**Kick-off: industrial hexacopter with gimbal camera**

Inspection and search crews want one six-rotor drone that carries a stabilised camera and can also take a useful load to places a vehicle can't reach. They work in pairs from a van. We plan for 500 aircraft a year.

**Flight**
- Payload: 20 kg, carried underneath.
- Hover with full payload: 18 minutes (0.3 h) with a fifth of the energy left, drawing 8.8 kW at most.
- Full thrust at least 1.7 times the loaded weight, on a hot day too.

**Size and handling**
- 48 kg at most, ready to fly without payload, so that two people can lift it.
- Flying span over everything: 3.2 m at most.
- Packed, standing on its own gear with camera and battery fitted: 1.45 by 1.45 m in plan, 0.85 m high.
- Setting up may take one hand tool at most.
- Batteries change in the field without tools or loose screws.
- The ground crew needs a visible way to make the aircraft electrically safe before touching it.

**Camera and load**
- The camera looks from level to straight down and pans at least 120 degrees to each side.
- It stays at least 250 mm off the ground when parked.
- A load 300 mm high must fit underneath while the aircraft stands.

**Environment**
- Outdoor use in rain, dust and sun, up to 40 °C.
- A hard landing at full load, 2 g taken on one side of the landing gear, must leave no lasting bend.

**Interface**
- The crews' chargers serve 14-cell lithium packs, 50.4 V nominal. Keep to that.

Processes and suppliers are open.

---

**Lift, span and the packing circle**

I start with a mass budget of 40.5 kg including the battery. With 20 kg underneath that is 60.5 kg, or 99 N per rotor.

The span limit allows propellers of about 1,025 mm, but with the hinge where I want it their longer arms would pack to a circle of about 1.45 m, which leaves no slack. Propellers of 760 mm would pack easily, but hover power rises as the diameter falls: 8.8 kW × 914/760 is 10.6 kW. I choose 914 mm, with the rotor axes 975 mm from the centre. The span is 2,864 mm, and neighbouring tips pass 61 mm apart.

The ideal hover power is 99^1.5 / √(2 × 1.225 × 0.656) = 777 W a rotor. Allowing for real blades, motors and controllers, I estimate 8.8 kW for six. Eighteen minutes with a fifth left then needs 3.3 kWh. A pack of 14 by 13 cells gives 50.4 V × 65 Ah = 3.28 kWh and weighs 15 kg.

Rigid arms would measure 2,058 mm over the motor pods, so they must fold. Arms that hang down would fit, but each needs its own rest near the floor, and a slack lock would let the arm drop. I fold them sideways on vertical pins: lift doesn't act in the folding direction, and each arm rests in a clip on the next. A pin 433 mm out and 37 mm aside, with 115 degrees of fold, brings the rotor axes to 593 mm from the centre. With 54 mm of pod, the packed circle is 1,295 mm.

One-piece propellers spoil this. Even turned tangentially, their tips lie √(593² + 457²) = 749 mm out, a circle of 1.50 m, and neighbours would cross. So each blade pivots and lies back along its arm.

**Arms that open every day**

At 4,200 rpm a rotor gives 99 × (4,200/2,700)² = 240 N, and about 225 N once the blades have untwisted. The arms are 45 mm 6061 tube. The inner tube has a 1.5 mm wall: 225 N × 0.796 m at the root clamp gives 83 MPa. The outer has 1 mm: 225 N × 0.449 m gives 68 MPa. Carbon tube would be lighter; the mass limit doesn't require it, but the missed hover may (point 4).

For the lock I weigh an over-centre lever against a threaded collar. The lever is quicker but pulls on one side of the joint. The collar, M56 × 2, pulls all round on a 45-degree cone. Set to 50 N m, it should give 6 to 9 kN and keep the face shut to about 75 N m. A loaded hover puts (99 − 18) N × 0.514 m = 42 N m on it, after the pod's weight. Full thrust puts about 106 N m on it, and the face might then open slightly, which a rotor's joint must not do. So the collar is set to 80 N m with a clicking hook spanner, which should give 10 to 14 kN and hold to 75 × 80/50 = 120 N m. The spanner's pin then presses on its hole with 80/0.028 = 2.9 kN, or 180 MPa, where 6061 yields at 276. A spring pawl stops the collar from turning back.

Hinge halves and pods are needed 3,000 times a year and have ribs, ears and hollow sections, so they are die-cast in A380 and machined at seats, threads, holes and joint faces. The collar is cut from a fluted extrusion.

**Rotors**

The motors are direct-drive outrunners rated for 4.5 N m, 11 N m at peak. I estimate 3.9 N m in a loaded hover and 8.6 N m at top speed. Two 6001 bearings stand 24 mm apart, so a tilting moment of 10 N m loads each with about 420 N.

A blade weighs about 140 g. At 4,200 rpm it pulls 0.14 × 440² × 0.185 = 5.0 kN. It is moulded in PBT-GF30, which stays stiff when wet. The root is a cored double loop round a bronze bush, because a solid root would void. The pull untwists the blade by about 2 degrees, so it is moulded that much steeper. An 8 mm shoulder screw stands in both the milled hub and a top plate, so its thread takes no shear.

**Hub, battery and load**

Two 2.5 mm plates, 52 mm apart, sandwich the six root clamps. The distribution board lies between them, over a moulded shell whose vents open only below the lower plate. The moulded canopy lets the satellite receivers see the sky.

The battery could sit on the hub, but there it would displace the receivers. I hang it in a cage between the legs, where the pack slides out rearward. It runs on moulded rails and mates with a floating plug. The door hangs on keyholes and a spring plunger holds it. The payload screws into steel nuts 105 mm from the centreline; the pack ends at 93 mm, so no screw can reach a cell. The tray stands 352 mm over the floor.

The legs are 22 × 1.5 mm tube, splayed 20.5 degrees. At 2 g on one skid each leg takes 594 N at a lever of 194 mm: 115 N m, or 249 MPa at the socket's mouth and up to about 340 MPa across the bolt holes just inside. The skids see about 276 MPa. That is the yield of 6061, so legs and skids are 7075. Posts between the hub plates let both plates share the legs' moment.

**Camera**

The camera hangs ahead of the cage on four rubber dampers, with pins to catch it if they tear. About 0.4 kg held 10 mm off balance needs 0.04 N m in pitch; the motor gives 0.12. Roll, with about 0.6 kg, needs 0.06 of 0.15. Yaw is vertical and has 0.2 N m against wind and friction. Pitch has an idler bearing opposite its motor.

**Wiring, building and service**

Each arm's two power leads and signal line run through its tubes in a loose helix with 100 mm of slack; a fold takes 40 to 78. No bolt crosses the bore. Hover current is 8,800/50.4 = 175 A, carried by two 16 mm² leads a pole. A yellow loop key on a front leg closes two separate pilot loops. With only one, the pack would have to ignore an open loop while armed, and the pulled key with it. With two, one broken lead in flight only raises a warning, but pulling the key opens both and cuts the pack off, armed or not. Once disarmed, one open loop is enough. Both are open whenever the pack is out, so that doesn't count: it starts only after it has found both open with its plug home, which it tells by the resistor across the CAN contacts. So the key is pulled at each battery change, and a crushed lead shows before take-off. Stators, magnet rings, gimbal motors, controllers, battery, avionics, bearings and camera block are bought.

Assembly starts on the lower plate: clamps, board, shell, then the finished arms. Leg posts and the upper plate close the hub. Landing gear, cage, gimbal, avionics and canopy follow, and the balanced propellers come last before the battery. Lifting off the avionics plate uncovers the board and plugs. A propeller comes off as a unit on four screws.

**Check against the brief**

- Payload of 20 kg: to be tested in flight.
- Hover, 18 minutes at 8.8 kW: missed by calculation. The sum gives 17.9 minutes, so there is no margin, and any mass over the budget shortens it. At 44 kg empty, 8.8 × (64/60.5)^1.5 = 9.6 kW leaves 16.4 minutes, and the cables will take off more.
- Thrust of 1.7 times loaded weight: to be tested. I estimate 2.25 cool and 1.9 with blades at 60 °C (2.1 and 1.8 at 64 kg).
- Mass of 48 kg: to be tested. The budget gives 40.5 kg. A piece-by-piece estimate comes nearer 44 kg before cables, so the first aircraft must be weighed.
- Span: met, 2,864 mm of 3,200.
- Packed size: met, a 1,295 mm circle in a 1,450 mm square, and 732 mm of 850 high over the blade screws.
- One hand tool: met, the hook spanner. Nine turns on each of six collars is the price of an even pull. The load's M5 screws aren't in the model; they must turn by hand, or they take a second tool.
- Battery change: met, no tool and no loose screw.
- Electrical safety: met on the ground, where pulling the loop key cuts the pack off, armed or not; its latch is still to be tested. The hand passes under the rotors, so they must first be stopped by radio. In flight not yet met: only the radio stops the motors, and their feeds have no fuses, so a short in one arm can cut off all six.
- Camera: met, 90 degrees down and 150 to each side for the 120 asked, about 300 mm off the floor at any angle for the 250 asked.
- Load height: met, about 349 mm under the screw heads for a 300 mm load.
- Chargers: met in voltage, 14 × 3.6 V = 50.4 V. They still need a lead with the pack's plug, pilot loops and resistor, which isn't drawn yet.
- Landing at 2 g: to be tested. The tubes hold by calculation, even at 64 kg: 340 × 64/60.5 = 360 MPa, where 7075 yields at about 500; the moulded tees and the sockets need proof.
- Rain, dust, sun and 40 °C: to be tested. Canopy and shell are ASA, which stands sun; the camera ball's PC-ABS needs a UV-stabilised grade. The motors draw outside air through their windings, so I rely on sealed bearings, potted controllers and a varnished board.
- 500 a year: the processes suit it; not costed.

**To be done next**

The model below lacks the fuses of point 2 and whatever points 4 and 5 lead to. All five points hold up its release.

1. Prove the loop key's latch against vibration: a key that drops out in flight cuts the pack off.
2. Fuse each arm's feed at the board; the rating has to be worked out from peak current and lead size, and the fuse must break the pack's short-circuit current before the pack cuts off.
3. Prove the collar's thread and spanner holes at 80 N m, set and undone daily.
4. Once the first aircraft is weighed, ask the buyer whether its hover will do: less than 16.4 minutes, at more than 9.6 kW. Otherwise save mass and work out larger propellers on longer arms; the propellers alone may not be enough.
5. Work out the blade's neck and eye for pull and bending at 60 °C, with creep and fatigue, then spin blades above top speed: one that breaks can bring the aircraft down.

design.py (build123d, millimetres) builds the pieces and their assembly, and ends with product, the parts list, where each made piece names the folder of its shop programs. Its other words: bodies: what moves as one, the first standing still; joins: how the copies of a body hold; joints: a tree, each at 0 in the pose drawn; stops: copies that meet at the end of a range; cables: drawn only; order: each copy with the way it comes from, and how far; show: about six seconds of the product at work; limbs: a latch, tab or flap that bends as part of its piece; yearly: how many are made in a year; spec: the ratings, loads, sizes and flows of such a product; drives: what moves each axis; tools: tool points with their payload; balances: it walks, flies, swims or balances; tolerances: datums, sizes and fits that matter, by piece. Part 1 of 4:

FILE: design.py
"""Folding industrial hexacopter with a ball camera. The camera looks toward -y; arm 1 lies along +x."""

import math
from functools import cache

from build123d import *


# ---------------------------------------------------------------- main sizes
ARMS = 6
ARM_Z = 630  # arm axes over the floor; hub, hinge and pod heights count from here
ROTOR_R = 975
PROP_R = 457
TUBE_D, INNER_WALL, OUTER_WALL = 45, 1.5, 1
GLUE = 0.2  # bond line on a diameter
SLIT = 0.4  # each half of a clamp stops this far short of the tube's axis
DRAFT = 1.5
INSIDE_R, RIB_ROOT_R = 1.2, 0.6  # in the mouldings' inside corners: half a wall between walls, a quarter at ribs
CLEAR = {3: 3.4, 4: 4.5, 5: 5.5}
SHELL_CLEAR = 3.8  # M3 through the big mouldings, whose shrinkage scatters
PITCH = {3: 0.5, 4: 0.7, 5: 0.8, 6: 1, 8: 0.75}

# hub
HUB_QUARTER = [(194, 32), (164, 58), (160, 131.6), (52, 194)]
HUB_R = 194
PLATE_T, PLATE_Z, PLATE_INSET = 2.5, 26, 7
SHELL_WALL, SHELL_TOP, SHELL_KNEE, SHELL_FLOOR, SHELL_TUCK = 2.5, 32, -33, -45, 9
SHELL_INSIDE_R = 2  # between the floor and the facets, and in the four creases beside the side arms
ARM_HOLE = 50
VENTS, VENT_W, VENT_PITCH, VENT_Z, VENT_RECESS = 6, 4, 13, (-42, -10), 1
ARM_VENTS, VENT_TOP = 4, -30  # all vents open below the lower plate, which keeps blown rain off the board
VENT_GROOVE_D, VENT_BACKING = 1.2, 1.4  # above it the slots run on as grooves in a thicker wall
SHELL_SCREWS = [(x * 92, y * 52) for x in (-1, 1) for y in (-1, 1)] + [(0, -160), (0, 160)]
LEAD_HOLE, LEAD_GROMMET = (0, -122), (35, 28, 42)  # hole, bore, flange
CLAMP_IN, CLAMP_L, CLAMP_W, CLAMP_BOLT_Y = 127, 52, 64, 28
CLAMP_BOLTS = [(x, y * CLAMP_BOLT_Y) for x in (8, CLAMP_L - 8) for y in (-1, 1)]  # through both plates
CLAMP_KEY = (CLAMP_L / 2, 0)  # a screw, set to 0.6 N m, keeps the lower half in place on its plate, and one in the upper half keys the tube
CLAMP_OWN_BOLTS = [(CLAMP_L / 2, y * CLAMP_BOLT_Y) for y in (-1, 1)]  # these hold each arm before the upper plate goes on
TUBE_IN, TUBE_BUSH = 122, (30, 2, 8)  # bore, flange and shank of the bush in each sawn end that the leads slide through
CANOPY_WALL, SKIRT_Z, SHOULDER_Z, LIP_Z, LIP_X, CANOPY_GAP = 2.3, 28.5, 41, -1, (54, 75), 1.1
CANOPY_SCREWS = [(sx * x, sy * y) for x, y in ((49, 168), (143, 55)) for sx in (-1, 1) for sy in (-1, 1)]
CROWN_X = (0, 40, 68, 86, 102, 118, 136, 162, 210)
CROWN = {  # height of the canopy's top at each y, over CROWN_X
    -212: (45, 45, 45, 44, 44, 44, 43, 43, 43),
    -170: (62, 61, 57, 55, 54, 52, 48, 44, 43),
    -125: (78, 76, 71, 68, 68, 66, 55, 45, 43),
    -80: (90, 88, 83, 80, 81, 76, 59, 47, 44),
    -30: (97, 95, 89, 87, 89, 82, 62, 49, 44),
    25: (98, 96, 91, 89, 92, 84, 63, 50, 44),
    80: (93, 91, 86, 85, 87, 80, 61, 48, 44),
    130: (80, 79, 75, 74, 74, 69, 55, 45, 43),
    172: (63, 62, 59, 57, 56, 53, 48, 44, 43),
    212: (45, 45, 45, 44, 44, 44, 43, 43, 43),
}
BOARD_R, BOARD_T, BOARD_Z = 85, 2.6, -11
BOARD_SCREWS = [(72 * math.cos(math.radians(a)), 72 * math.sin(math.radians(a))) for a in (30, 150, 210, 330)]
SOCKET_R, TERMINALS, TERMINAL = 72, [(-13, -74), (13, -74)], (20, 16, 14)  # plus and minus
TERMINAL_PEGS, TERMINAL_PEG_D = [(x, y) for x in (0, -4, 4, -8, 8) for y in (0, -4, 4)], 2.2
SOCKET_PINS, SOCKET_PIN_D, PLUS_SIDE = (58.4, 5.45), 4.2, -1  # plus lies on each arm's -y side
AUX_AT, SIGNAL_R, HEADER_R, HEADER_ANGLE = (0, 78), 49, 35, 330
TERMINAL_COVER_T, TERMINAL_HOOD, LEAD_D, LEAD_PITCH = 1.5, 5, 8, 9
OPENING_R, AVIONICS_R, AVIONICS_T, AVIONICS_SCREW_R = 105, 120, 2, 113  # board and plugs are reached through the opening
HARNESS_HOLE, HARNESS_AT = 20, 58
AERIAL, AERIALS_AT, COAX_HOLES = (12, 9, 72), [(x * 172, x * 14) for x in (-1, 1)], [(x * 108, 36) for x in (-1, 1)]  # foot, stub and length: they hang in free air under the side arms
AERIAL_STUD = (6, 6.5)

# hinge: x counts from the joint face
JOINT_X = 461
PIN_X, PIN_Y, PIN_D, EAR_R, EAR_Z = -28, 37, 8, 10, 29
FOLD, HALF_FOLD = 115, 90
SLEEVE_D, SLEEVE_BEAD_D, SLEEVE_X, STOP_X, KNUCKLE_D = 51, 54, -111, -45, 55
THREAD_D, THREAD_P, THREAD_X, NOSE_X, RELIEF_D = 56, 2, -14.6, -17.6, 53.3  # M56 x 2 on the nose of the base
SLOT_Z, SLOT_X, TONGUE_Z, TONGUE_Y = 15.1, -39.5, 14, 17
SLEEVE_SCREWS, SLEEVE_BOSS_D, SLEEVE_BOSS = (-94, -77, -60), (8.4, 13, 8.4), 27.2
SLEEVE_SIDE_SCREWS, GUSSET_X, GUSSET_RIB, GUSSET_PITCH = SLEEVE_SCREWS[::2], -54, 2.6, 8
CLIP_Y, PAD_X, PAD_Z, CLIP_SCREW_Z = -40, (-41, -18), 26, 16
PAWL_T, PAWL_W, PAWL_L, PAWL_BEND, PAWL_CRANK, PAWL_PRELOAD = 0.6, 16, 24, 2.5, 8, 2  # a leaf behind the clip presses its tooth into the collar's flutes with 5 N
PAWL_TOOTH, PAWL_RAMP, PAWL_TAB, PAWL_LIFT = (-1.1, 3.9), 30, (8, 25), 4.5  # the tooth's lower side is a ramp, its upper side locks; a finger lifts the leaf so many degrees by its tab
PAD_Y = CLIP_Y + PAWL_T
BARREL_D, BARREL_L, TAIL_D, TAIL_X, LIP_L, SET_X = 53.4, 46, 49, 65, 5, 24  # the collar pulls on a 45 degree cone between barrel and tail, which centres it without play
O_RING, GROOVE_X, GROOVE_D = (50, 1.5), (38, 40), 50.5  # greased; it keeps grit off the cone, and the loosened collar from sliding about
LAND_D, LAND_X, GLAND_D, GLAND_LEAD = 52.4, (4, 6), 52.9, 15  # the ring passes under the collar's thread, then a lead-in of so many degrees squeezes it by a fifth
COLLAR_D, COLLAR_X, COLLAR_RIBS, COLLAR_TURNS = 63, -15.5, 36, 9  # after so many turns it is off the thread and clear of the joint face
SPANNER_HOLES, SPANNER_PIN, SPANNER_X = 4, 5, 58  # for a hook spanner
CLIP_X, CLIP_T, CLIP_WEB, CLIP_MOUTH, CLIP_JAW = 49, 14, 5, 38, 7  # in 55 Shore D its jaws hold the folded tube with about 45 N
BUSH_D, BUSH_L = 10, 9.5
STOCK = 0.6  # left on cast faces that are machined

# pod: x counts from the rotor axis
POD_D, POD_LOW, DECK = 108, -15, (9, 13)
SADDLE_R, SADDLE_X, TUBE_END = 25.5, -116, -60.5
NECK_X, NECK_Y, NECK_BLEND, NECK_ROOM = -59.5, 31, 10, (-55, 25.3)  # a box as deep as the pod ties the saddle to skirt and deck
CHEEK_T, CHEEK_X, RIB_T, RIB_X = 4, -69, 3.6, -22  # cheeks outside and ribs under the deck carry the rotor's moment on
GUARD_X, GUARD_W, GUARD_TOP = (-59, -55.4), 32, 46
CAP_SCREWS, CAP_LUG, CAP_LUG_X = [(x, y * 29.5) for x in (-105, -77) for y in (-1, 1)], 5, (-112, -70)
CAP_DOWELS, CAP_BOSS, SADDLE_BOSSES = (-104, -82), 27.2, (-106, -90, -74)
COVER_D, COVER_Z, COVER_WALL = 94, -22, 2
COVER_TOP, FINS, FIN_PITCH, FIN_T = POD_LOW + COVER_WALL, 9, 8, 1.2  # the finned cover is the controller's own heat sink
INTAKES, INTAKE_W = [(-36, 40), (-28, 44), (20, 68), (28, 44), (36, 40)], 4.6  # y and length of the slots between the fins
DECK_VENTS, DECK_VENT_D, DECK_VENT_R = (-18, 18, 252, 288), 18, 39
COVER_SCREWS = [(x * 30, y * 28) for x in (-1, 1) for y in (-1, 1)]
MOTOR_SCREWS = [(x * 14.85, y * 14.85) for x in (-1, 1) for y in (-1, 1)]  # 42 mm circle
PHASE_Y, PHASE_X, PHASE_SPREAD = 38, (-4.5, 0, 4.5), 1.5
ESC_X, ESC_Y, ESC_FLANGE = 6, -4, (72, 40, 2)  # on heat paste on the cover, 6 clear of the motor's deck
ESC_SCREWS = [(ESC_X + way * 32, ESC_Y + way * 12) for way in (-1, 1)]
POWER_PLUG, PHASE_PLUG = (20, 10, 12), (6, 4, 10)  # width, height and length; body, pin and length: each passes its bush in the pod
PLUG_PIN_L, PLUG_GRIP, PLUG_Z = 7, 0.04, -5.9
POD_LEAD_BUSH, POD_LEAD_Z, PHASE_BUSH = (23.5, 21, 26, 3.8), -3, (18, 15, 21, 5)  # hole, bore, flange and shank
POD_GRIP_X, HUB_GRIP_X, GRIP_POST = -40, 102, (7.1, 20)  # at each end a P-clip grips the arm's leads just behind their plug, which it keeps in
GRIP_D, GRIP_W, GRIP_T, GRIP_SCREW_Y = 10, 10, 1.2, 13
SPIGOT_D, STATOR_BORE, STATOR_D, STACK = 32, 50, 96, (23, 43)
BEARING_Z, SHAFT_D, BEARING_D, BEARING_W = (16, 40), 12, 28, 8  # 6001
WAVE_WASHER, WAVE_GAP = (23, 27.6, 0.3), 1.4  # bore, outside and thickness; 3.4 high when free, it lifts the upper outer ring with 40 N, the same way as the thrust
BELL_LOW, BELL_BORE, BELL_ROOF, BELL_TOP, VENT_GROOVE = 14.5, 104, 49, 56, 46.8
FAN_R, FAN_HOLES, FAN_HOLE_D = 46.5, 36, 4  # radial passages in the bell's rim draw air up through cover, deck and winding
ROOF_RINGS, ROOF_RING_W = [(29, 3), (37, 1.5)], 14  # radius and depth of the rings that are milled out of the bell's roof
PROP_SCREWS = [(x * 11.3, y * 11.3) for x in (-1, 1) for y in (-1, 1)]  # 32 mm circle
PILOT_D, PILOT_TOP = 22, BELL_TOP + 11  # the bell's boss centres the propeller and gives the shaft a seat 1.5 diameters long
PIVOT_X, PROP_HUB_W, PROP_DISC, PROP_FLOOR, PROP_SEAT = 42, 26, 44, 9, 15
POST_X, POST_W, PROP_PLATE_T, PROP_PLATE_W, WASHER_T, SPRING_T, ROOT_T = (15.3, 21.6), 20, 4, 40, 1, 0.5, 18
SPRING_GAP = 0.9  # the wave washer is 1.6 high when free, so it presses and never goes solid while the stack scatters by 0.3
PROP_POST = PROP_SEAT + ROOT_T + 2 * WASHER_T + SPRING_GAP
POST_TAPS = [(way * sum(POST_X) / 2, 0) for way in (-1, 1)]
SHAFT_HEAD, SHAFT_STUB_D, SHAFT_TOP = (15, 2), 7, BELL_TOP + PROP_POST - 0.5
BOLT_D, BOLT_L, PIVOT_POSITION = 8, 30, 0.05  # both shoulders must go through plate and hub at once
BOLT_SEAT = PROP_POST + PROP_PLATE_T + 0.1 - BOLT_L  # the shoulder stands in the hub and in the plate, so its thread takes no shear
BLADE_EYE_R, BLADE_BUSH_D, BLADE_BUSH_L = 20, 14, 16
EYE_CORES, EYE_CORE_W, EYE_CORE_ANGLES = (11.2, 15.9), 4, range(96, 265, 28)  # they leave an inner and an outer loop, tied by ribs and a web
ROOT_L, ROOT_WEB, NECK_T = 42, 3, 5.8  # the eye's ribs run out in the neck; a solid root would void
BLADE_Z = BELL_TOP + PROP_SEAT + WASHER_T + ROOT_T / 2
BLADE_FOLD = 92
BLADE = [  # radius, leading edge, trailing edge, thickness, pitch angle as moulded: at top speed the blade's own pull untwists it by 2 degrees
    (PIVOT_X + ROOT_L - 1, 18, -18, NECK_T - 0.2, 0), (104, 24, -31, 5.9, 4.5), (130, 29, -42, 6.1, 10.5), (165, 29, -43, 6.1, 13),
    (230, 26, -37, 5.9, 12), (300, 23, -30, 5.2, 10.5), (350, 20.5, -25.5, 4.3, 9.5), (400, 18, -21, 3.3, 8.7), (440, 15.5, -17.5, 2.6, 8), (PROP_R, 12, -15, 2.2, 8)]
CHORD_SHARES = (0, 0.04, 0.13, 0.3, 0.55, 0.8, 1)
AEROFOIL, NECK = (0.3, 0.68, 0.96, 1, 0.68, 0.32, 0.1), (0.7, 0.84, 0.97, 1, 1, 0.95, 0.7)  # thickness at each share: its mass lies forward, against flutter

# landing gear: heights count along the leg from the skid's axis
LEG_D, LEG_WALL, LEG_Y, SPLAY = 22, 1.5, 80, 20.5
SKID_X, SKID_Z, SKID_L = 345, 18, 590
LEG_TOP = (ARM_Z - PLATE_Z - PLATE_T - SKID_Z) / math.cos(math.radians(SPLAY))
LEG_TOP_X = SKID_X - LEG_TOP * math.sin(math.radians(SPLAY))
SOCKET_D, SOCKET_L, SOCKET_SOLID, SOCKET_BOLTS, SOCKET_FLAT = 32, 68, 22, (38, 58), 15.3
SOCKET_SCREWS = [(9.5, 0), (-5.5, 8), (-5.5, -8)]
LEG_POST_D, LEG_POST_WALL = 28, 2  # the screws clamp a tube between the plates over each socket, so that both take the leg's moment in their own plane
RUNG_AT, RUNG_W, RING_R, RING_L, LUG_X, LUG_H, CAP_T = (164, 381), 22, 14, 32, 16.5, 10, 6.4
TEE_L, TEE_H, TEE_LUG_Y = 42, 42, 30
HANGER_NOSE, HANGER_W, HANGER_SCREW = 34, 16, 25
HANGER_PIN, HANGER_PIN_ANGLE, HANGER_RIB = 30, 35, 19.5  # a screw's tip in the leg, near its neutral plane, carries the tray if the clamp slackens
FOOT_D, FOOT_L, FOOT_END = 36, 64, 10
KEY_AT, KEY_OUT, KEY_W, KEY_L, KEY_DEPTH = 526, 33, 19, 42, 30
KEY_SEAT, KEY_GRIP, KEY_LEAF, KEY_BARB = 16, 10, 1.2, 0.6  # two leaves latch the key in its socket until they are pinched
LID_GRIP_D, LID_GRIPS = 6, [(-76, -116), (-110, -58)]  # P-clips hold the leads to the socket

CAGE_X, CAGE_Y, TRAY_Z, TRAY_T, CAGE_H, PANEL_T, CORNER_R = 118, 155, 357, 5, 157, 1.5, 12
POST_FACE, POST_LEG, POST_PORT, PANEL_SCREW, PANEL_SCREW_Z = 14, 23, 7.5, 19, 64
SLOT_W, SLOT_PITCH, SLOT_BRIDGE, SLOT_RUN = 7.5, 16, 7, (42, 20)
LID_Z = TRAY_Z + CAGE_H
HANGER_CUT = (TRAY_Z - SKID_Z) / math.cos(math.radians(SPLAY))
EAR_X = SKID_X - HANGER_CUT * math.sin(math.radians(SPLAY)) - HANGER_SCREW / math.cos(math.radians(SPLAY))
# The pack's 182 cells, 21.7 x 70.2, stand in two layers of 13 rows of 7, which take 165 x 251 x 145; board, switch and socket lie in the 35 mm ahead of them
BATTERY, BATTERY_R, BATTERY_EDGE_R, BATTERY_NOTCH = (186, 290, 149), 10, 1.5, (68, 30, 28.5)
HANDLE_W, HANDLE_OUT, HANDLE_D, HANDLE_Z = 138, 50, 14, 99.5
DOOR_T, DOOR_W, DOOR_LIFT, DOOR_PAD, DOOR_SQUEEZE = 2.5, 214, 7, (20, 6), 0.5  # it hangs on four studs by keyholes, and its pads press the pack on its stops
DOOR_PADS, DOOR_CATCH, CATCH_TRAVEL = [(x * 69, -25) for x in (-1, 1)], 18, 5
BATTERY_FRONT = CAGE_Y - DOOR_PAD[1] + DOOR_SQUEEZE - BATTERY[1]
RAIL_IN, RAIL_H, RAIL_SIDE_H, RAIL_WALL, RAIL_PLAY = 80, 3.5, 20, 2.2, 0.3  # the pack slides between four rails
RAIL_END, RAIL_MOUTH, RAIL_LEAD, RAIL_FLARE, RAIL_BLEND, RAIL_STOP_X = 149, 144, 22, 4.5, 20, 66  # the mouth stays clear of the posts and the door's studs
RAIL_SCREWS = [(107, y * 115) for y in (-1, 1)]
BATTERY_PLUG, BATTERY_PLUG_Y, PLUG_NOSE, PLUG_COLLAR = (60, 29, 31), -126.5, (44, 15, 14), (27, 9)  # hangs under the lid, and mates as the pack comes home
PLUG_NOSE_Z, PLUG_SCREWS = -21, [(x * 24, BATTERY_PLUG_Y) for x in (-1, 1)]
PAYLOAD_SCREWS = [(x * 105, y * 72) for x in (-1, 1) for y in (-1, 1)]  # M5 steel nuts for the load under the tray, beside the pack
BRACKET_T, BRACKET_W = 2, 134
BRACE_SCREW_Z = 42  # the bracket's flanges turn out into ears, which two screws each hold on the front posts
BRACKET_SCREWS = [(x * 48, y) for x in (-1, 1) for y in (-140, -105)]

# gimbal
DAMPER_Y, DAMPER_SPAN, DAMPER_D, DAMPER_H, DAMPER_NECK, DAMPER_PLATE_T = -237, 104, 20, 22, 9, 2
DAMPERS = [(x * DAMPER_SPAN / 2, DAMPER_Y + y * DAMPER_SPAN / 2) for x in (-1, 1) for y in (-1, 1)]
SAFETY_DAMPERS, SAFETY_CAP_Z = DAMPERS[::2], -7  # the front pair, which carries most
DAMPER_PLATE_Z = LID_Z + PANEL_T - DAMPER_H - DAMPER_PLATE_T
BALL_Y, BALL_Z, BALL_R, BALL_WALL, BALL_SIDE = -274, 369, 67.5, 2.2, 50
YAW_Y, ROLL_TILT = -252, 30
YAW_MOTOR, ROLL_MOTOR, PITCH_MOTOR = (52, 36), (46, 26), (42, 22)  # diameter, length
MOTOR_HOLES, MOTOR_BORE = [(x * 7.07, y * 7.07) for x in (-1, 1) for y in (-1, 1)], 8  # 20 mm circle
LOOM_BUSH = (MOTOR_BORE, 6.4, 11)  # hole, bore, flange
PILOT_BUSH = (MOTOR_BORE, 6, 12, 9)  # and shank: these line up the pitch axis
YAW_ARM_W, YOKE_W, GIMBAL_T, YOKE_X, YOKE_BACK, YOKE_BEND, YOKE_END = 30, 24, 6, 56, 76, 40, 24
YAW_ARM_Z = DAMPER_PLATE_Z - YAW_MOTOR[1] - BALL_Z
ROLL_BACK = YOKE_BACK + GIMBAL_T + ROLL_MOTOR[1]
RECESS_X, BALL_SCREW_R = YOKE_X - PITCH_MOTOR[1], 36
BALL_LIP, BALL_LIP_PLAY = 1.5, 0.1  # a lip on two quarters of each rim stands in the other half's rebate, in sealant
SIDE_CAP, SIDE_CAP_X, SIDE_CAP_SCREW = (88, 56), (51.5, 69), 18
BEZEL_D, BEZEL_Y, WINDOW_D, CAMERA_W, CAMERA_L = 46, (56, 64.5), 40, 44, (38, 44)


# ---------------------------------------------------------------- features that many pieces share
def sin(angle):
    return math.sin(math.radians(angle))


def cos(angle):
    return math.cos(math.radians(angle))


def tan(angle):
    return math.tan(math.radians(angle))


def polar(r, angle, aside=0):
    return r * cos(angle) - aside * sin(angle), r * sin(angle) + aside * cos(angle)


def spread(count, pitch):
    return [(k - (count - 1) / 2) * pitch for k in range(count)]


UP, DOWN = (0, 0, 1), (0, 0, -1)
FLIP = Rot(180, 0, 0)
STANDING = (Align.CENTER, Align.CENTER, Align.MIN)


def frame(origin=(0, 0, 0), x=(1, 0, 0), z=UP):
    return Location(Plane(origin, x_dir=x, z_dir=z))


def facing(origin, z):
    return Location(Plane(origin, z_dir=z))


def hole(at, along, d, depth, **more):
    return dict(at=at, along=along, d=d, depth=depth, **more)


def tapped(at, along, size, thread, depth=None):
    return hole(at, along, round(size - PITCH[size], 1), depth or thread + 3 * PITCH[size] + 1, tap=size, tap_depth=thread)


def rod(at, along, d, length):
    return Solid.make_cylinder(d / 2, length, Plane(at, z_dir=along))


def cone(at, along, d0, d1, length):
    return Solid.make_cone(d0 / 2, d1 / 2, length, Plane(at, z_dir=along))


def drill(holes):
    """Cuts a list of holes in the piece that is being built; threads are plain, at their major diameter."""
    for cutters in ([rod(h["at"], h["along"], h.get("ream", h["d"]), h["depth"]) for h in holes],
                    [rod(h["at"], h["along"], h["tap"], h["tap_depth"]) for h in holes if "tap" in h],
                    [cone(h["at"], h["along"], h["countersink"], 0, h["countersink"] / 2) for h in holes if "countersink" in h]):
        if cutters:
            add(cutters, mode=Mode.SUBTRACT)


def revolved(profile, axis=Axis.Z):
    """A body of revolution: (r, z) points about Z, or (x, r) points about X."""
    with BuildPart() as body:
        with BuildSketch(Plane.XZ if axis == Axis.Z else Plane.XY):
            Polygon(*profile, align=None)
        revolve(axis=axis)
    return body.part


def pad(x0, x1, y0, y1, z0, z1, r=1.5, draft=DRAFT):
    """A drafted block with round corners, at its full size on z0."""
    x, y, rims = (x0 + x1) / 2, (y0 + y1) / 2, []
    for z, shrink in ((z0, 0), (z1, abs(z1 - z0) * tan(draft))):
        w, h = abs(x1 - x0) / 2 - shrink, abs(y1 - y0) / 2 - shrink
        rims.append(Pos(x, y, z) * rounded(mirrored([(w, -h, r), (w, h, r)])).outer_wire())
    return Solid.make_loft(rims, ruled=True)


def boss(x, y, z0, z1, d, draft=DRAFT):
    """A drafted round boss or core pin that is d across at its free end, z1."""
    return cone((x, y, z0), UP if z1 > z0 else DOWN, d + 2 * abs(z1 - z0) * tan(draft), d, abs(z1 - z0))


def slab(x0, x1, y0, y1, z0, z1):
    return Solid.make_box(x1 - x0, y1 - y0, z1 - z0, Plane((x0, y0, z0)))


def tube(d, wall, length, holes):
    with BuildPart() as piece:
        with BuildSketch():
            Circle(d / 2)
            Circle(d / 2 - wall, mode=Mode.SUBTRACT)
        extrude(amount=length)
        drill(holes)
    return piece.part


def rounded(points):
    """The face inside (x, y) or (x, y, corner radius) points."""
    if sum(a[0] * b[1] - a[1] * b[0] for a, b in zip(points, points[1:] + points[:1])) < 0:
        points = points[::-1]
    corners, edges = [], []
    for before, here, after in zip(points[-1:] + points, points, points[1:] + points[:1]):
        at, r = Vector(here[:2]), here[2] if len(here) > 2 else 0
        a, b = ((Vector(p[:2]) - at).normalized() for p in (before, after))
        half = a.get_angle(b) / 2
        corners.append((at + a * (r / tan(half)), at + (a + b).normalized() * (r / sin(half) - r), at + b * (r / tan(half))) if r else (at,))
    for corner, following in zip(corners, corners[1:] + corners[:1]):
        if len(corner) == 3:
            edges.append(Edge.make_three_point_arc(*corner))
        edges.append(Edge.make_line(corner[-1], following[0]))
    return Face(Wire(edges))


def mirrored(half):
    """The whole of an outline that is symmetric about its y axis."""
    return half + [(-p[0], *p[1:]) for p in reversed(half) if p[0]]


# ---------------------------------------------------------------- hub
def hub_plan(inset):
    right = [(x, -y) for x, y in reversed(HUB_QUARTER)] + HUB_QUARTER
    corners = [Vector(p) for p in mirrored(right)]
    plan = []
    for before, here, after in zip(corners[-1:] + corners, corners, corners[1:] + corners[:1]):
        a, b = (Vector(-e.Y, e.X).normalized() for e in (here - before, after - here))
        moved = here + (a + b) * (inset / (1 + a.dot(b)))
        plan.append((moved.X, moved.Y))
    return plan


def faceted(levels):
    """The hub's faceted body through (height, inset) levels."""
    with BuildPart() as body:
        for z, inset in levels:
            with BuildSketch(Plane.XY.offset(z)):
                Polygon(*hub_plan(inset), align=None)
        loft(ruled=True)
    return body.part


ARM_ANGLES = [360 / ARMS * k for k in range(ARMS)]
ROOT_BOLTS, OWN_BOLTS, ROOT_KEYS = ([polar(CLAMP_IN + x, a, y) for a in ARM_ANGLES for x, y in places] for places in (CLAMP_BOLTS, CLAMP_OWN_BOLTS, [CLAMP_KEY]))
LEG_TOPS = [(sx, sy) for sx in (1, -1) for sy in (-1, 1)]
LEG_SCREWS = [(sx * (LEG_TOP_X + x), sy * LEG_Y + y) for sx, sy in LEG_TOPS for x, y in SOCKET_SCREWS]
HARNESS_HOLES = [(x * HARNESS_AT, y * HARNESS_AT) for x in (-1, 1) for y in (-1, 1)]
AVIONICS_SCREWS = [polar(AVIONICS_SCREW_R, a + 30) for a in ARM_ANGLES]
GRIP_POSTS = [polar(HUB_GRIP_X, a, GRIP_SCREW_Y) for a in ARM_ANGLES]
LOWER_PLATE_HOLES = ([tapped((x, y, PLATE_T), DOWN, 3, PLATE_T + 1) for x, y in SHELL_SCREWS]
                     + [hole((x, y, PLATE_T), DOWN, d, PLATE_T + 3) for places, d in ((ROOT_BOLTS + OWN_BOLTS, 5.4), (GRIP_POSTS, GRIP_POST[0])) for x, y in places])  # for self-clinching nuts and standoffs
UPPER_PLATE_HOLES = [tapped((x, y, PLATE_T), DOWN, 3, PLATE_T + 1) for x, y in CANOPY_SCREWS + AVIONICS_SCREWS]


def lower_plate_blank():
    with BuildSketch() as blank:
        add(rounded([(x, y, 5) for x, y in hub_plan(PLATE_INSET)]))
        with Locations(*LEG_SCREWS, *ROOT_KEYS):
            Circle(CLEAR[4] / 2, mode=Mode.SUBTRACT)
        with Locations(*COAX_HOLES):
            Circle(LOOM_BUSH[0] / 2, mode=Mode.SUBTRACT)
        with Locations(*BOARD_SCREWS):
            Circle(CLEAR[3] / 2, mode=Mode.SUBTRACT)
        with Locations(LEAD_HOLE, (0, -LEAD_HOLE[1])):
            Circle(LEAD_GROMMET[0] / 2, mode=Mode.SUBTRACT)
        Circle(60, mode=Mode.SUBTRACT)  # air way to the board
        with PolarLocations(81, ARMS):
            Circle(15, mode=Mode.SUBTRACT)
    return blank.sketch


def make_lower_plate():
    blank = lower_plate_blank()
    with BuildPart() as plate:
        extrude(blank, amount=PLATE_T, dir=UP)
        drill(LOWER_PLATE_HOLES)
    return plate.part


def upper_plate_blank():
    with BuildSketch() as blank:
        add(rounded([(x, y, 5) for x, y in hub_plan(PLATE_INSET)]))
        with Locations(*ROOT_BOLTS, *LEG_SCREWS):
            Circle(CLEAR[4] / 2, mode=Mode.SUBTRACT)
        with Locations(*OWN_BOLTS):
            Circle(4.5, mode=Mode.SUBTRACT)
        with Locations(*ROOT_KEYS):
            Circle(18, mode=Mode.SUBTRACT)  # saves weight
        Circle(OPENING_R, mode=Mode.SUBTRACT)
    return blank.sketch


def make_upper_plate():
    blank = upper_plate_blank()
    with BuildPart() as plate:
        extrude(blank, amount=PLATE_T, dir=UP)
        drill(UPPER_PLATE_HOLES)
    return plate.part


def avionics_plate_blank():
    with BuildSketch() as blank:
        Circle(AVIONICS_R)
        with Locations(*AVIONICS_SCREWS):
            Circle(1.8, mode=Mode.SUBTRACT)
        with Locations(*HARNESS_HOLES):
            Circle(HARNESS_HOLE / 2, mode=Mode.SUBTRACT)
        with Locations((76, 0)):
            RectangleRounded(56, 72, 20, mode=Mode.SUBTRACT)  # saves weight
    return blank.sketch


def make_avionics_plate():
    return sheet(avionics_plate_blank(), AVIONICS_T)


CLAMP_HOLES = [hole((y, PLATE_Z, x), (0, -1, 0), CLEAR[4], PLATE_Z + 2) for x, y in CLAMP_BOLTS + CLAMP_OWN_BOLTS] + [tapped((0, PLATE_Z, CLAMP_KEY[0]), (0, -1, 0), 4, 5.5)]


def root_clamp_section():
    with BuildSketch() as section:
        add(rounded(mirrored([(CLAMP_W / 2, SLIT, 0.5), (CLAMP_W / 2, PLATE_Z, 1)])))
        Circle(TUBE_D / 2, mode=Mode.SUBTRACT)
        for side in (-1, 1):
            add(rounded([(side * x, *rest) for x, *rest in ((24, PLATE_Z + 1), (7, PLATE_Z + 1), (7, 23.8, 1), (16.5, 18.8, 12), (24, 9.5, 1))]), mode=Mode.SUBTRACT)
    return section.sketch


def make_root_clamp():
    section = root_clamp_section()
    with BuildPart() as clamp:
        extrude(section, amount=CLAMP_L, dir=UP)
        drill(CLAMP_HOLES)
    return clamp.part


SEAL_BORE, SEAL_NECK = TUBE_D - 0.4, ARM_HOLE + 0.8  # squeezed by a fifth; it stops rain that runs along the arm, and the hub is vented
SEAL = [(SEAL_BORE / 2, -5), (26.5, -5), (26.5, -SHELL_WALL - 0.3), (SEAL_NECK / 2, -SHELL_WALL - 0.3), (SEAL_NECK / 2, 0.3), (27.5, 0.3), (27.5, 4), (26, 6), (SEAL_BORE / 2 + 0.8, 6), (SEAL_BORE / 2, 4.5)]


def make_root_seal():
    with BuildPart() as seal:
        with BuildSketch(Plane.XZ):
            Polygon(*SEAL, align=None)
        revolve(axis=Axis.Z)
    return seal.part


def shell_body(inset=0, top=SHELL_TOP):
    lean = tan(DRAFT)
    return faceted([(SHELL_FLOOR + inset, SHELL_TUCK + inset * 0.6), (SHELL_KNEE + inset * 0.35, inset - SHELL_KNEE * lean), (top, inset - top * lean)])


def shell_windows(reach=8):
    """The arm holes and the vents, by the side that they open to; those in the four slanting faces run through the wall along y."""
    def vent(x, inner, end):
        return slab(x - VENT_W / 2, x + VENT_W / 2, *sorted((inner - end * 14, end * (HUB_R + reach))), VENT_Z[0], VENT_TOP)

    windows = {}
    for end, sign in ((-1, "-"), (1, "+")):
        windows[sign + "X"] = [rod((end * (HUB_R - 5), 0, 0), (end, 0, 0), ARM_HOLE, 5 + reach)]
        windows[sign + "Y"] = [vent(x, end * HUB_R, end) for x in spread(VENTS, VENT_PITCH)]
        for a in (end * 60, end * 120):
            mouth = Plane(Vector(polar(HUB_R - SHELL_WALL / 2, a)) - (0, end * 5), z_dir=(*polar(1, a), 0))
            windows[sign + "Y"].append(Solid.extrude(Face(Wire.make_circle(ARM_HOLE / 2, mouth)), (0, end * (5 + reach), 0)))
            windows[sign + "Y"] += [vent(*polar(HUB_R - 5, a, aside), end) for aside in spread(ARM_VENTS, VENT_PITCH)]
    return windows


VENT_FIELD = VENTS * VENT_PITCH / 2 + 2


def vent_fields():
    return [slab(-VENT_FIELD, VENT_FIELD, *sorted((end * (HUB_R - 14), end * (HUB_R + 1))), SHELL_FLOOR, VENT_Z[1] + 2) - Pos(0, -end * VENT_RECESS, 0) * shell_body() for end in (-1, 1)]


def vent_grooves(end, reach=8):
    skin = Pos(0, -end * (VENT_RECESS + VENT_GROOVE_D), 0) * shell_body()
    return [slab(x - VENT_W / 2, x + VENT_W / 2, *sorted((end * (HUB_R - 8), end * (HUB_R + reach))), VENT_TOP, VENT_Z[1]) - skin for x in spread(VENTS, VENT_PITCH)]


@cache
def shell_room():
    """The thicker wall behind the vents tapers back over three times its step."""
    behind = Pos(0, SHELL_WALL + VENT_BACKING - HUB_R, 0) * Rot(90 + DRAFT, 0, 0)
    backing = [Rot(0, 0, a) * behind * pad(-VENT_FIELD - 1, VENT_FIELD + 1, SHELL_FLOOR, VENT_Z[1] + 3, 0, 2, draft=-72) for a in (0, 180)]
    body = shell_body(SHELL_WALL, SHELL_TOP + 1)
    with BuildPart() as room:
        add(body)
        fillet([e for e in room.edges() if e.center().Z < SHELL_TOP], SHELL_INSIDE_R)
        add([boss(x, y, SHELL_FLOOR + 1, -PLATE_Z - PLATE_T, 10.6, 1) for x, y in SHELL_SCREWS], mode=Mode.SUBTRACT)
        fillet(room.edges(Select.LAST).group_by(Axis.Z)[0], INSIDE_R)
        add(backing, mode=Mode.SUBTRACT)
    return room.part


def shell_wells():
    seat = -PLATE_Z - PLATE_T - SHELL_WALL
    return [boss(x, y, SHELL_FLOOR - 1, seat, 6.6, 1) for x, y in SHELL_SCREWS]


def make_lower_shell():
    room, body = shell_room(), shell_body()
    with BuildPart() as shell:
        add(body)
        creases = [e for e in shell.edges() if e.bounding_box().size.Z > 1 and math.dist((abs(e.center().X), abs(e.center().Y)), HUB_QUARTER[1]) < SHELL_TUCK]
        fillet(creases, SHELL_INSIDE_R)
        add(room, mode=Mode.SUBTRACT)
        add(shell_wells() + vent_fields() + vent_grooves(-1) + vent_grooves(1), mode=Mode.SUBTRACT)
        drill([hole((x, y, SHELL_FLOOR), UP, SHELL_CLEAR, 20) for x, y in SHELL_SCREWS] + [hole((*LEAD_HOLE, SHELL_FLOOR - 1), UP, LEAD_GROMMET[0], 5)]
              + [hole((sx * (LEG_TOP_X + 5.5), sy * LEG_Y, SHELL_FLOOR - 1), UP, 38, 5) for sx, sy in LEG_TOPS] + [hole((x, y, SHELL_FLOOR - 1), UP, AERIAL_STUD[0] + 0.6, 4) for x, y in AERIALS_AT])
        add([cutter for cutters in shell_windows().values() for cutter in cutters], mode=Mode.SUBTRACT)
    return shell.part


@cache
def crown(drop):
    """All that lies under the canopy's sculpted top, lowered by drop."""
    with BuildPart() as body:
        for y, heights in CROWN.items():
            top = mirrored([(x, z - drop) for x, z in zip(CROWN_X, heights)][::-1])
            with BuildSketch(Plane.XZ.offset(-y)):
                with BuildLine():
                    add(Edge.make_spline([Vector(p) for p in top], parameters=[-p[0] for p in top]))
                    Polyline(top[-1], (top[-1][0], -20), (top[0][0], -20), top[0])
                make_face()
        loft()
    return body.part


def canopy_body(inset=0, low=LIP_Z):
    out, lean = inset - CANOPY_GAP - CANOPY_WALL, tan(DRAFT)
    knee = SHOULDER_Z - inset * 0.4
    sides = faceted([(low, out - (SHELL_TOP - low) * lean), (knee, out + (knee - SHELL_TOP) * lean), (knee + 26, out + 21), (115, out + 23)])
    return sides & crown(inset * 1.1)


def under_rim(reach=260):
    """All that lies below the canopy's rim, which drops to a lip at the front."""
    with BuildPart() as room:
        add(slab(-reach, reach, -reach, reach, -60, SKIRT_Z))
        with BuildSketch(Plane.XZ.offset(150)):
            Polygon(*mirrored([(LIP_X[0], LIP_Z), (LIP_X[1], SKIRT_Z), (LIP_X[1], SKIRT_Z + 1)]), align=None)
        extrude(amount=reach, mode=Mode.SUBTRACT)
    return room.part


def canopy_wells(d=6.4, z=PLATE_Z + PLATE_T + 2):
    return [boss(x, y, 90, z, d, 0.6) for x, y in CANOPY_SCREWS]


def canopy_room():
    body = canopy_body(CANOPY_WALL, LIP_Z - 4)
    with BuildPart() as room:
        add(body)
        fillet([e for e in room.edges() if e.center().Z > LIP_Z], INSIDE_R)
        add(canopy_wells(9.4, PLATE_Z + PLATE_T), mode=Mode.SUBTRACT)
        fillet([e for e in room.edges(Select.LAST) if e.bounding_box().min.Z > SHOULDER_Z], INSIDE_R)
    return room.part


def make_canopy():
    room = canopy_room()
    with BuildPart() as canopy:
        add(canopy_body(0, LIP_Z - 2))
        add(room, mode=Mode.SUBTRACT)
        add(under_rim(), mode=Mode.SUBTRACT)
        add(canopy_wells(), mode=Mode.SUBTRACT)
        drill([hole((x, y, PLATE_Z), UP, SHELL_CLEAR, 8) for x, y in CANOPY_SCREWS])
    return canopy.part


def make_distribution_board():
    with BuildPart() as board:
        with BuildSketch():
            RegularPolygon(BOARD_R, ARMS, major_radius=False, rotation=30)
            with Locations(*BOARD_SCREWS):
                Circle(1.6, mode=Mode.SUBTRACT)
            with Locations(*[polar(SOCKET_PINS[0], a, side * SOCKET_PINS[1]) for a in ARM_ANGLES for side in (-1, 1)]):
                Circle(SOCKET_PIN_D / 2, mode=Mode.SUBTRACT)
            with Locations(*TERMINALS):
                with Locations(*TERMINAL_PEGS):
                    Circle(TERMINAL_PEG_D / 2, mode=Mode.SUBTRACT)
        extrude(amount=BOARD_T)
    return board.part


# ---------------------------------------------------------------- arms and hinges
INNER_L = JOINT_X + STOP_X - TUBE_BUSH[1] - TUBE_IN
OUTER_IN = JOINT_X + LIP_L + TUBE_BUSH[1]
OUTER_L = ROTOR_R + TUBE_END - OUTER_IN


def across_tube(d, z, size, sides=(-1, 1)):
    return [hole((0, side * d / 2, z), (0, -side, 0), size, 5) for side in sides]


INNER_TUBE_HOLES = (across_tube(TUBE_D, CLAMP_IN + CLAMP_KEY[0] - TUBE_IN, 4.3, (1,)) + [h for x in SLEEVE_SCREWS for h in across_tube(TUBE_D, JOINT_X + x - TUBE_IN, 4.3)]
                    + [hole((side * TUBE_D / 2, 0, JOINT_X + x - TUBE_IN), (-side, 0, 0), 4.3, 5) for x in SLEEVE_SIDE_SCREWS for side in (-1, 1)])
OUTER_TUBE_HOLES = (across_tube(TUBE_D, JOINT_X + SET_X - OUTER_IN, 4.3)
                    + [h for x in CAP_DOWELS for h in across_tube(TUBE_D, ROTOR_R + x - OUTER_IN, 4.3, (1,))])


def make_inner_tube():
    return tube(TUBE_D, INNER_WALL, INNER_L, INNER_TUBE_HOLES)


def make_outer_tube():
    return tube(TUBE_D, OUTER_WALL, OUTER_L, OUTER_TUBE_HOLES)


def both_ways(points, height):
    """An outline raised and lowered from the parting plane, with draft."""
    face = rounded(points)
    with BuildPart() as body:
        extrude(face, amount=height, dir=UP, taper=DRAFT)
        mirror(about=Plane.XY)
    return body.part


def hinge_base_cores():
    rear = revolved([(SLEEVE_X - 30, 0), (STOP_X + 5, 0), (STOP_X + 5, 20.6), (SLEEVE_X, 22.15), (SLEEVE_X - 30, 22.15)], Axis.X)
    front = revolved([(STOP_X + 5, 0), (30, 0), (30, 24.1), (STOCK, 24.1), (STOP_X + 5, 23)], Axis.X)
    with BuildPart() as slot:
        with BuildSketch(Plane.XZ.offset(-12)):
            Polygon((SLOT_X + STOCK, 1.4 - SLOT_Z), (30, -SLOT_Z), (30, SLOT_Z), (SLOT_X + STOCK, SLOT_Z - 1.4), align=None)
        extrude(amount=-50)
    return rear, front + slot.part


def gusset_pockets(reach=50):
    """They leave three ribs between the ears and the sleeve."""
    half = (GUSSET_PITCH - GUSSET_RIB) / 2 + (reach - 44) * tan(1)
    return [frame(z=(0, 1, 0)) * pad(GUSSET_X - 3, STOP_X + 0.5 + (reach - 28) * tan(1), z - half, z + half, reach, 28, 1, 1) for z in spread(2, GUSSET_PITCH)]


@cache
def hinge_base_casting():
    ears = both_ways([(PIN_X + EAR_R, 8), (PIN_X + EAR_R, PIN_Y + EAR_R, EAR_R - 0.1), (PIN_X - EAR_R - 4.5, PIN_Y + EAR_R, EAR_R), (PIN_X - 17, 8)], EAR_Z)
    with BuildPart() as casting:
        add(revolved([(SLEEVE_X, 0), (STOCK, 0), (STOCK, THREAD_D / 2 + STOCK), (NOSE_X + 1, THREAD_D / 2 + STOCK), (NOSE_X - 1, KNUCKLE_D / 2), (STOP_X, KNUCKLE_D / 2),
                      (STOP_X - 5, SLEEVE_D / 2), (SLEEVE_X + 7.5, SLEEVE_D / 2), (SLEEVE_X + 6, SLEEVE_BEAD_D / 2), (SLEEVE_X, SLEEVE_BEAD_D / 2)], Axis.X))
        add(both_ways([(GUSSET_X, 20), (GUSSET_X, 29, 3), (STOP_X + 4, 45), (STOP_X + 4, 20)], GUSSET_PITCH + GUSSET_RIB / 2))
        add(gusset_pockets(), mode=Mode.SUBTRACT)
        add(ears)
        for way in (-1, 1):
            add([cone((x, way * 23, 0), (0, way, 0), 9.2, 8.4, SLEEVE_BOSS - 23) for x in SLEEVE_SIDE_SCREWS])
            bracket = pad(*PAD_X, PAD_Y - 4, -8, 0, way * PAD_Z) - pad(PAD_X[0] + 3, PAD_X[1] - 3, PAD_Y + 5, 0, way * (PAD_Z + 1), way * 2.5, draft=2)
            add(bracket & slab(-60, 0, PAD_Y, 0, -30, 30))
            add([boss(x, 0, way * 23, way * SLEEVE_BOSS, d, 5) for x, d in zip(SLEEVE_SCREWS, SLEEVE_BOSS_D)])
            add(boss(PIN_X, PIN_Y, way * (EAR_Z + 1), way * 13, 5.6, 2.5), mode=Mode.SUBTRACT)
            add([pad(PIN_X - 12.5, PIN_X + 6, 21, 30, way * (EAR_Z + 1), way * 19, draft=4), pad(PIN_X - 12, PIN_X - 7, 26, 39, way * (EAR_Z + 1), way * 19.5, 1.2, 3),
                 pad(PIN_X - 13, PIN_X + 6.5, 11, 25, way * (EAR_Z + 1), way * 24.5, draft=4)], mode=Mode.SUBTRACT)
        add(list(hinge_base_cores()), mode=Mode.SUBTRACT)
    return casting.part


HINGE_BASE_HOLES = ([hole((PIN_X, PIN_Y, EAR_Z), DOWN, PIN_D - 0.2, 2 * EAR_Z + 4, ream=PIN_D)]
                    + [tapped((x, 0, way * SLEEVE_BOSS), (0, 0, -way), 4, 7) for x in SLEEVE_SCREWS for way in (-1, 1)]
                    + [tapped((x, way * SLEEVE_BOSS, 0), (0, -way, 0), 4, 7) for x in SLEEVE_SIDE_SCREWS for way in (-1, 1)]
                    + [tapped((sum(PAD_X) / 2, PAD_Y, way * CLIP_SCREW_Z), (0, 1, 0), 4, 7, 9) for way in (-1, 1)])
SOCKET_BORE = TUBE_D + GLUE
NOSE = [(THREAD_D / 2 - 1.3, 0), (THREAD_D / 2, -1.3), (THREAD_D / 2, THREAD_X), (RELIEF_D / 2, THREAD_X), (RELIEF_D / 2, NOSE_X)]


def make_hinge_base():
    casting = hinge_base_casting()
    with BuildPart() as base:
        add(casting)
        add(revolved([(NOSE_X, 31), (2, 31), (2, 0), (0, 0), *[(x, r) for r, x in NOSE]], Axis.X), mode=Mode.SUBTRACT)
        add(revolved([(SLEEVE_X, 0), (STOP_X, 0), (STOP_X, SOCKET_BORE / 2), (SLEEVE_X + 0.6, SOCKET_BORE / 2), (SLEEVE_X, SOCKET_BORE / 2 + 0.6)], Axis.X), mode=Mode.SUBTRACT)
        add(slab(SLOT_X, 2, 12, 60, -SLOT_Z, SLOT_Z), mode=Mode.SUBTRACT)
        drill(HINGE_BASE_HOLES)
    return base.part


def hinge_arm_cores(reach=30):
    bore = revolved([(PIN_X - 6, 0), (TAIL_X + reach, 0), (TAIL_X + reach, 22.15), (TAIL_X, 22.15), (PIN_X - 6, 19.9)], Axis.X)
    flutes = [slab(PIN_X - 12, PIN_X + 12, PIN_Y + 7, PIN_Y + reach, z - 1.5, z + 1.5) for z in (-7.5, 0, 7.5)]
    return bore, flutes

@cache
def hinge_arm_casting():
    head = both_ways([(2, TONGUE_Y - 1), (2, 22), (PIN_X + EAR_R, 22), (PIN_X + EAR_R, PIN_Y + EAR_R, EAR_R - 0.1), (PIN_X - EAR_R, PIN_Y + EAR_R, EAR_R - 0.1),
                      (PIN_X - EAR_R, PIN_Y - 5, 8), (PIN_X + 6, TONGUE_Y - 1, 3)], TONGUE_Z + STOCK)
    neck = rod((PIN_X + 6, 0, 0), (1, 0, 0), BARREL_D, 24) & slab(-30, 2, 21, 30, -TONGUE_Z - STOCK, TONGUE_Z + STOCK)
    bore, flutes = hinge_arm_cores()
    with BuildPart() as casting:
        add(revolved([(-1.6, 0), (TAIL_X, 0), (TAIL_X, TAIL_D / 2 + STOCK), (BARREL_L + STOCK, TAIL_D / 2 + STOCK), (BARREL_L + STOCK, LAND_D / 2),
                      (LAND_X[1], LAND_D / 2), (LAND_X[0], BARREL_D / 2), (-STOCK, BARREL_D / 2), (-1.6, 20)], Axis.X))
        add(head)
        add(neck)
        add(bore, mode=Mode.SUBTRACT)
        add(flutes + [boss(PIN_X, PIN_Y, way * (TONGUE_Z + 1), 0, 7.6, 2.5) for way in (-1, 1)], mode=Mode.SUBTRACT)
        add([boss(PIN_X + 3.5, 25, way * (TONGUE_Z + 1), way * 2, 5, 2.5) for way in (-1, 1)], mode=Mode.SUBTRACT)
    return casting.part


HINGE_ARM_HOLES = ([hole((PIN_X, PIN_Y, TONGUE_Z), DOWN, BUSH_D - 0.2, 2 * TONGUE_Z + 5, ream=BUSH_D)]
                   + [tapped((SET_X, 0, way * LAND_D / 2), (0, 0, -way), 4, 7) for way in (-1, 1)])
TAIL = [(TAIL_D / 2 - 0.5, TAIL_X), (TAIL_D / 2, TAIL_X - 0.5), (TAIL_D / 2, BARREL_L), (LAND_D / 2 + 0.2, BARREL_L - (LAND_D - TAIL_D) / 2 - 0.2)]


def make_hinge_arm():
    casting = hinge_arm_casting()
    with BuildPart() as arm:
        add(casting)
        add(revolved([(TAIL_X, 30), *[(x, r) for r, x in TAIL], (TAIL[-1][1], 30)], Axis.X), mode=Mode.SUBTRACT)
        add(revolved([(GROOVE_X[0], 30), *[(x, GROOVE_D / 2) for x in GROOVE_X], (GROOVE_X[1], 30)], Axis.X), mode=Mode.SUBTRACT)
        add(revolved([(LIP_L, 0), (TAIL_X, 0), (TAIL_X, SOCKET_BORE / 2 + 0.6), (TAIL_X - 0.6, SOCKET_BORE / 2), (LIP_L, SOCKET_BORE / 2)], Axis.X), mode=Mode.SUBTRACT)
        add(slab(-50, 0, -40, 60, -40, 40) - slab(-50, 0, TONGUE_Y, 60, -TONGUE_Z, TONGUE_Z), mode=Mode.SUBTRACT)
        drill(HINGE_ARM_HOLES)
    return arm.part


# The collar is aluminium like the joint that it draws shut, so that heat and damp leave its preload alone. Thread and cone have MoS2 paste; it is run on by hand and set to 80 N m
# with a clicking hook spanner, which gives 10 to 14 kN: the joint face then stays shut to about 120 N m, against 106 N m at full thrust. The pawl keeps it from turning back.
COLLAR_L, COLLAR_LIP, COLLAR_THREAD, COLLAR_RELIEF, COLLAR_MINOR = TAIL_X - COLLAR_X, BARREL_L - COLLAR_X, 16, 3, 53.9
COLLAR_BORE, COLLAR_FLUTE, COLLAR_FLUTE_W, COLLAR_BAND = TAIL_D + 0.6, 1.3, 2.8, 6
COLLAR_LEAD = [(d / 2, COLLAR_THREAD + COLLAR_RELIEF + (THREAD_D - d) / 2 / tan(GLAND_LEAD)) for d in (THREAD_D, GLAND_D)]
COLLAR_SEAT = [(d / 2, COLLAR_LIP - (d - TAIL_D) / 2) for d in (GLAND_D, COLLAR_BORE - 1)]
COLLAR_REACH = ROTOR_R + SADDLE_X - JOINT_X - TAIL_X  # it can be pushed along the tube as far as the pod
COLLAR_MOUTH = [(THREAD_D / 2 + 0.3, 0), (THREAD_D / 2, 0.3)]
COLLAR_RIM = [(COLLAR_D / 2 - 1.9, 0), (COLLAR_D / 2 - 1.4, 0.5), (COLLAR_D / 2 - 1.4, COLLAR_BAND - 2), (COLLAR_D / 2 + 0.5, COLLAR_BAND)]
COLLAR_NOSE = [(27.5, COLLAR_L), (28, COLLAR_L - 0.5), (28, 66), (COLLAR_D / 2 + 0.5, 50)]
COLLAR_HOLES = [hole((*polar(COLLAR_NOSE[1][0], a), SPANNER_X - COLLAR_X), (*polar(-1, a), 0), SPANNER_PIN, 6) for a in range(0, 360, 360 // SPANNER_HOLES)]


def collar_section():
    with BuildSketch() as section:
        Circle(COLLAR_D / 2)
        Circle(COLLAR_BORE / 2, mode=Mode.SUBTRACT)
        with PolarLocations(COLLAR_D / 2, COLLAR_RIBS):
            RectangleRounded(2 * COLLAR_FLUTE, COLLAR_FLUTE_W, 0.5, mode=Mode.SUBTRACT)
    return section.sketch


def make_lock_collar():
    section = collar_section()
    with BuildPart() as collar:
        extrude(section, amount=COLLAR_L, dir=UP)
        add([revolved([*end, (end[-1][0], end[0][1])]) for end in (COLLAR_RIM, COLLAR_NOSE)], mode=Mode.SUBTRACT)
        add(revolved([(0, 0), *COLLAR_MOUTH, *COLLAR_LEAD, *COLLAR_SEAT, (0, COLLAR_SEAT[1][1])]), mode=Mode.SUBTRACT)
        drill(COLLAR_HOLES)
    return collar.part


def past_bend(angle):
    """Where the pawl's strip runs on after a bend that begins at the origin."""
    return Pos(0, 0, PAWL_T + PAWL_BEND) * Rot(0, -angle, 0) * Pos(0, 0, -PAWL_T - PAWL_BEND)


PAWL_ROOT = PAD_X[1] + 1
PAWL_LEAF_AT = Pos(PAWL_ROOT, 0, 0) * past_bend(PAWL_CRANK)
PAWL_TOOTH_AT = PAWL_LEAF_AT * Pos(PAWL_L, 0, 0) * past_bend(90 - PAWL_CRANK)
PAWL_TOOTH_L = round(-CLIP_Y - COLLAR_D / 2 + COLLAR_FLUTE - PAWL_TOOTH_AT.position.Z - 0.02, 2)


def pawl_flats():
    """Foot, leaf and tooth, each from the bend before it; y runs downward on the aircraft."""
    w, (lock, ramp), (tab_w, tab_l), foot_z = PAWL_W / 2, PAWL_TOOTH, PAWL_TAB, CLIP_SCREW_Z + 6
    with BuildSketch() as foot:
        add(rounded([(PAD_X[0] + 3, -foot_z, 3), (PAD_X[1] - 2, -foot_z, 3), (PAD_X[1] - 2, -w, 1.5), (PAWL_ROOT, -w), (PAWL_ROOT, w), (PAD_X[1] - 2, w, 1.5), (PAD_X[1] - 2, foot_z, 3), (PAD_X[0] + 3, foot_z, 3)]))
        with Locations(*[(sum(PAD_X) / 2, way * CLIP_SCREW_Z) for way in (-1, 1)]):
            Circle(2.1, mode=Mode.SUBTRACT)
    end = PAWL_L - 2
    leaf = rounded([(0, -w), (end - 6, -w, 3), (end, lock, 2), (PAWL_L, lock), (PAWL_L, ramp), (end, ramp, 1), (end, tab_l, 3), (end - tab_w, tab_l, 3), (end - tab_w, w, 3), (0, w)])
    tooth = rounded([(0, lock), (PAWL_TOOTH_L, lock, 0.3), (PAWL_TOOTH_L, lock + 0.8), (PAWL_TOOTH_L - (ramp - lock - 0.8) * tan(PAWL_RAMP), ramp), (0, ramp)])
    return foot.sketch.faces()[0], leaf, tooth


def make_collar_pawl():
    foot, leaf, tooth = pawl_flats()
    bends = ((Pos(PAWL_ROOT, 0, 0), (-PAWL_W / 2, PAWL_W / 2), PAWL_CRANK), (PAWL_LEAF_AT * Pos(PAWL_L, 0, 0), PAWL_TOOTH, 90 - PAWL_CRANK))
    with BuildPart() as pawl:
        add([place * Solid.extrude(flat, (0, 0, PAWL_T)) for place, flat in ((Location(), foot), (PAWL_LEAF_AT, leaf), (PAWL_TOOTH_AT, tooth))])
        for place, (y0, y1), angle in bends:
            section = Plane.YZ * rounded([(y0, 0), (y1, 0), (y1, PAWL_T), (y0, PAWL_T)])
            add(place * Solid.revolve(section, angle, Axis((0, 0, PAWL_T + PAWL_BEND), (0, -1, 0))))
    return pawl.part


PIN_END_PLAY = 0.6  # room under the clip for ears that are as cast and painted
PIN_R, PIN_GROOVE = PIN_D / 2 - 0.02, 2 * EAR_Z + PIN_END_PLAY
HINGE_PIN = [(0, 2), (6.5, 2), (7, 1.5), (7, 0), (PIN_R, 0), (PIN_R, -PIN_GROOVE), (3, -PIN_GROOVE), (3, -PIN_GROOVE - 0.8), (PIN_R, -PIN_GROOVE - 0.8),
             (PIN_R, -PIN_GROOVE - 2.3), (PIN_R - 0.5, -PIN_GROOVE - 2.8), (0, -PIN_GROOVE - 2.8)]


def make_hinge_pin():
    with BuildPart() as pin:
        with BuildSketch(Plane.XZ):
            Polygon(*HINGE_PIN, align=None)
        revolve(axis=Axis.Z)
    return pin.part


CLIP_SLANT = Vector(cos(FOLD - 60), 0, -sin(FOLD - 60))  # the neighbouring arm lies this way when folded


def clip_cores():
    return [boss(21, way * 14, 0, CLIP_T / 2 + 1, 4.5, 1) for way in (-1, 1)]


def make_arm_clip():
    back = TUBE_D / 2 + CLIP_JAW
    half = [(PAD_X[0], PAD_Z, 2), (PAD_X[1], PAD_Z, 3), (-8, 16, 8), (12, 15, 10), (30, back + 1, 26), (60, back - 1.5, 12), (73, back + 1.5, 1.5), (74, 27, 1.5), (62, CLIP_MOUTH / 2, 5), (44, CLIP_MOUTH / 2)]
    outline = rounded(half + [(p[0], -p[1], *p[2:]) for p in reversed(half)])
    with BuildPart() as clip:
        extrude(outline, amount=CLIP_T, dir=UP, taper=1)
        add(rod(Vector(CLIP_X, 0, CLIP_T / 2) - CLIP_SLANT * 40, CLIP_SLANT, TUBE_D, 80), mode=Mode.SUBTRACT)
        add(pad(PAD_X[0] + 4, PAD_X[1] - 2, 3.5 - PAD_Z, PAD_Z - 3.5, CLIP_T + 1, CLIP_WEB), mode=Mode.SUBTRACT)
        add([pad(x - 3, x + 3, y - 3, y + 3, CLIP_T + 1, CLIP_WEB, 1) for x in (-13, -4.5, 4, 12) for y in (-8.5, 0, 8.5)] + clip_cores(), mode=Mode.SUBTRACT)
        drill([hole((sum(PAD_X) / 2, way * CLIP_SCREW_Z, 0), UP, CLEAR[4], CLIP_T) for way in (-1, 1)])
    return clip.part


# ---------------------------------------------------------------- motor pods and propellers
POD_R, ROOM_R, ROOM_DRAFT = POD_D / 2, 50.4, 2


def room_plan(z, play=0):
    """The inside of the skirt and the neck at a height."""
    grow = (DECK[0] - z) * tan(ROOM_DRAFT) - play
    with BuildSketch(Plane.XY.offset(z)) as plan:
        Circle(ROOM_R + grow)
        add(rounded([(x, side * (NECK_ROOM[1] + grow), r) for x, side, r in ((NECK_ROOM[0] - grow, -1, 4 + grow), (0, -1, 0), (0, 1, 0), (NECK_ROOM[0] - grow, 1, 4 + grow))]))
        fillet([v for v in plan.vertices() if abs(math.hypot(v.X, v.Y) - ROOM_R - grow) < 0.001 and v.X < 0], 4 - grow)
    return plan.sketch


@cache
def pod_room():
    plan = room_plan(DECK[0])
    with BuildPart() as room:
        extrude(plan, amount=40, dir=DOWN, taper=-ROOM_DRAFT)
        fillet(room.edges().group_by(Axis.Z)[-1], 1.5)
    return room.part


def beyond_neck(gap=0):
    """All that lies on the motor's side of the neck's drafted face."""
    return Pos(NECK_X - gap, 0, -SLIT) * Rot(0, DRAFT, 0) * slab(0, 100, -50, 50, -50, 50)


def saddle_seat():
    return rod((SADDLE_X - 30, 0, 0), (1, 0, 0), TUBE_D, 100) - beyond_neck()


def saddle_block():
    """The halves of the die shut on its end, which leans more than the usual draft."""
    return pad(SADDLE_X, -30, -40, 40, -SLIT, -30, draft=4)


def deck_vents():
    return [boss(*polar(DECK_VENT_R, a), DECK[1] + 1, DECK[0] - 0.5, DECK_VENT_D, 3) for a in DECK_VENTS]


def neck_plan():
    half = [(NECK_X, NECK_Y, 1), (-44, NECK_Y, NECK_BLEND), (-34, NECK_Y + 9.5)]
    return Pos(0, 0, -SLIT) * rounded(half + [(p[0], -p[1], *p[2:]) for p in reversed(half)])
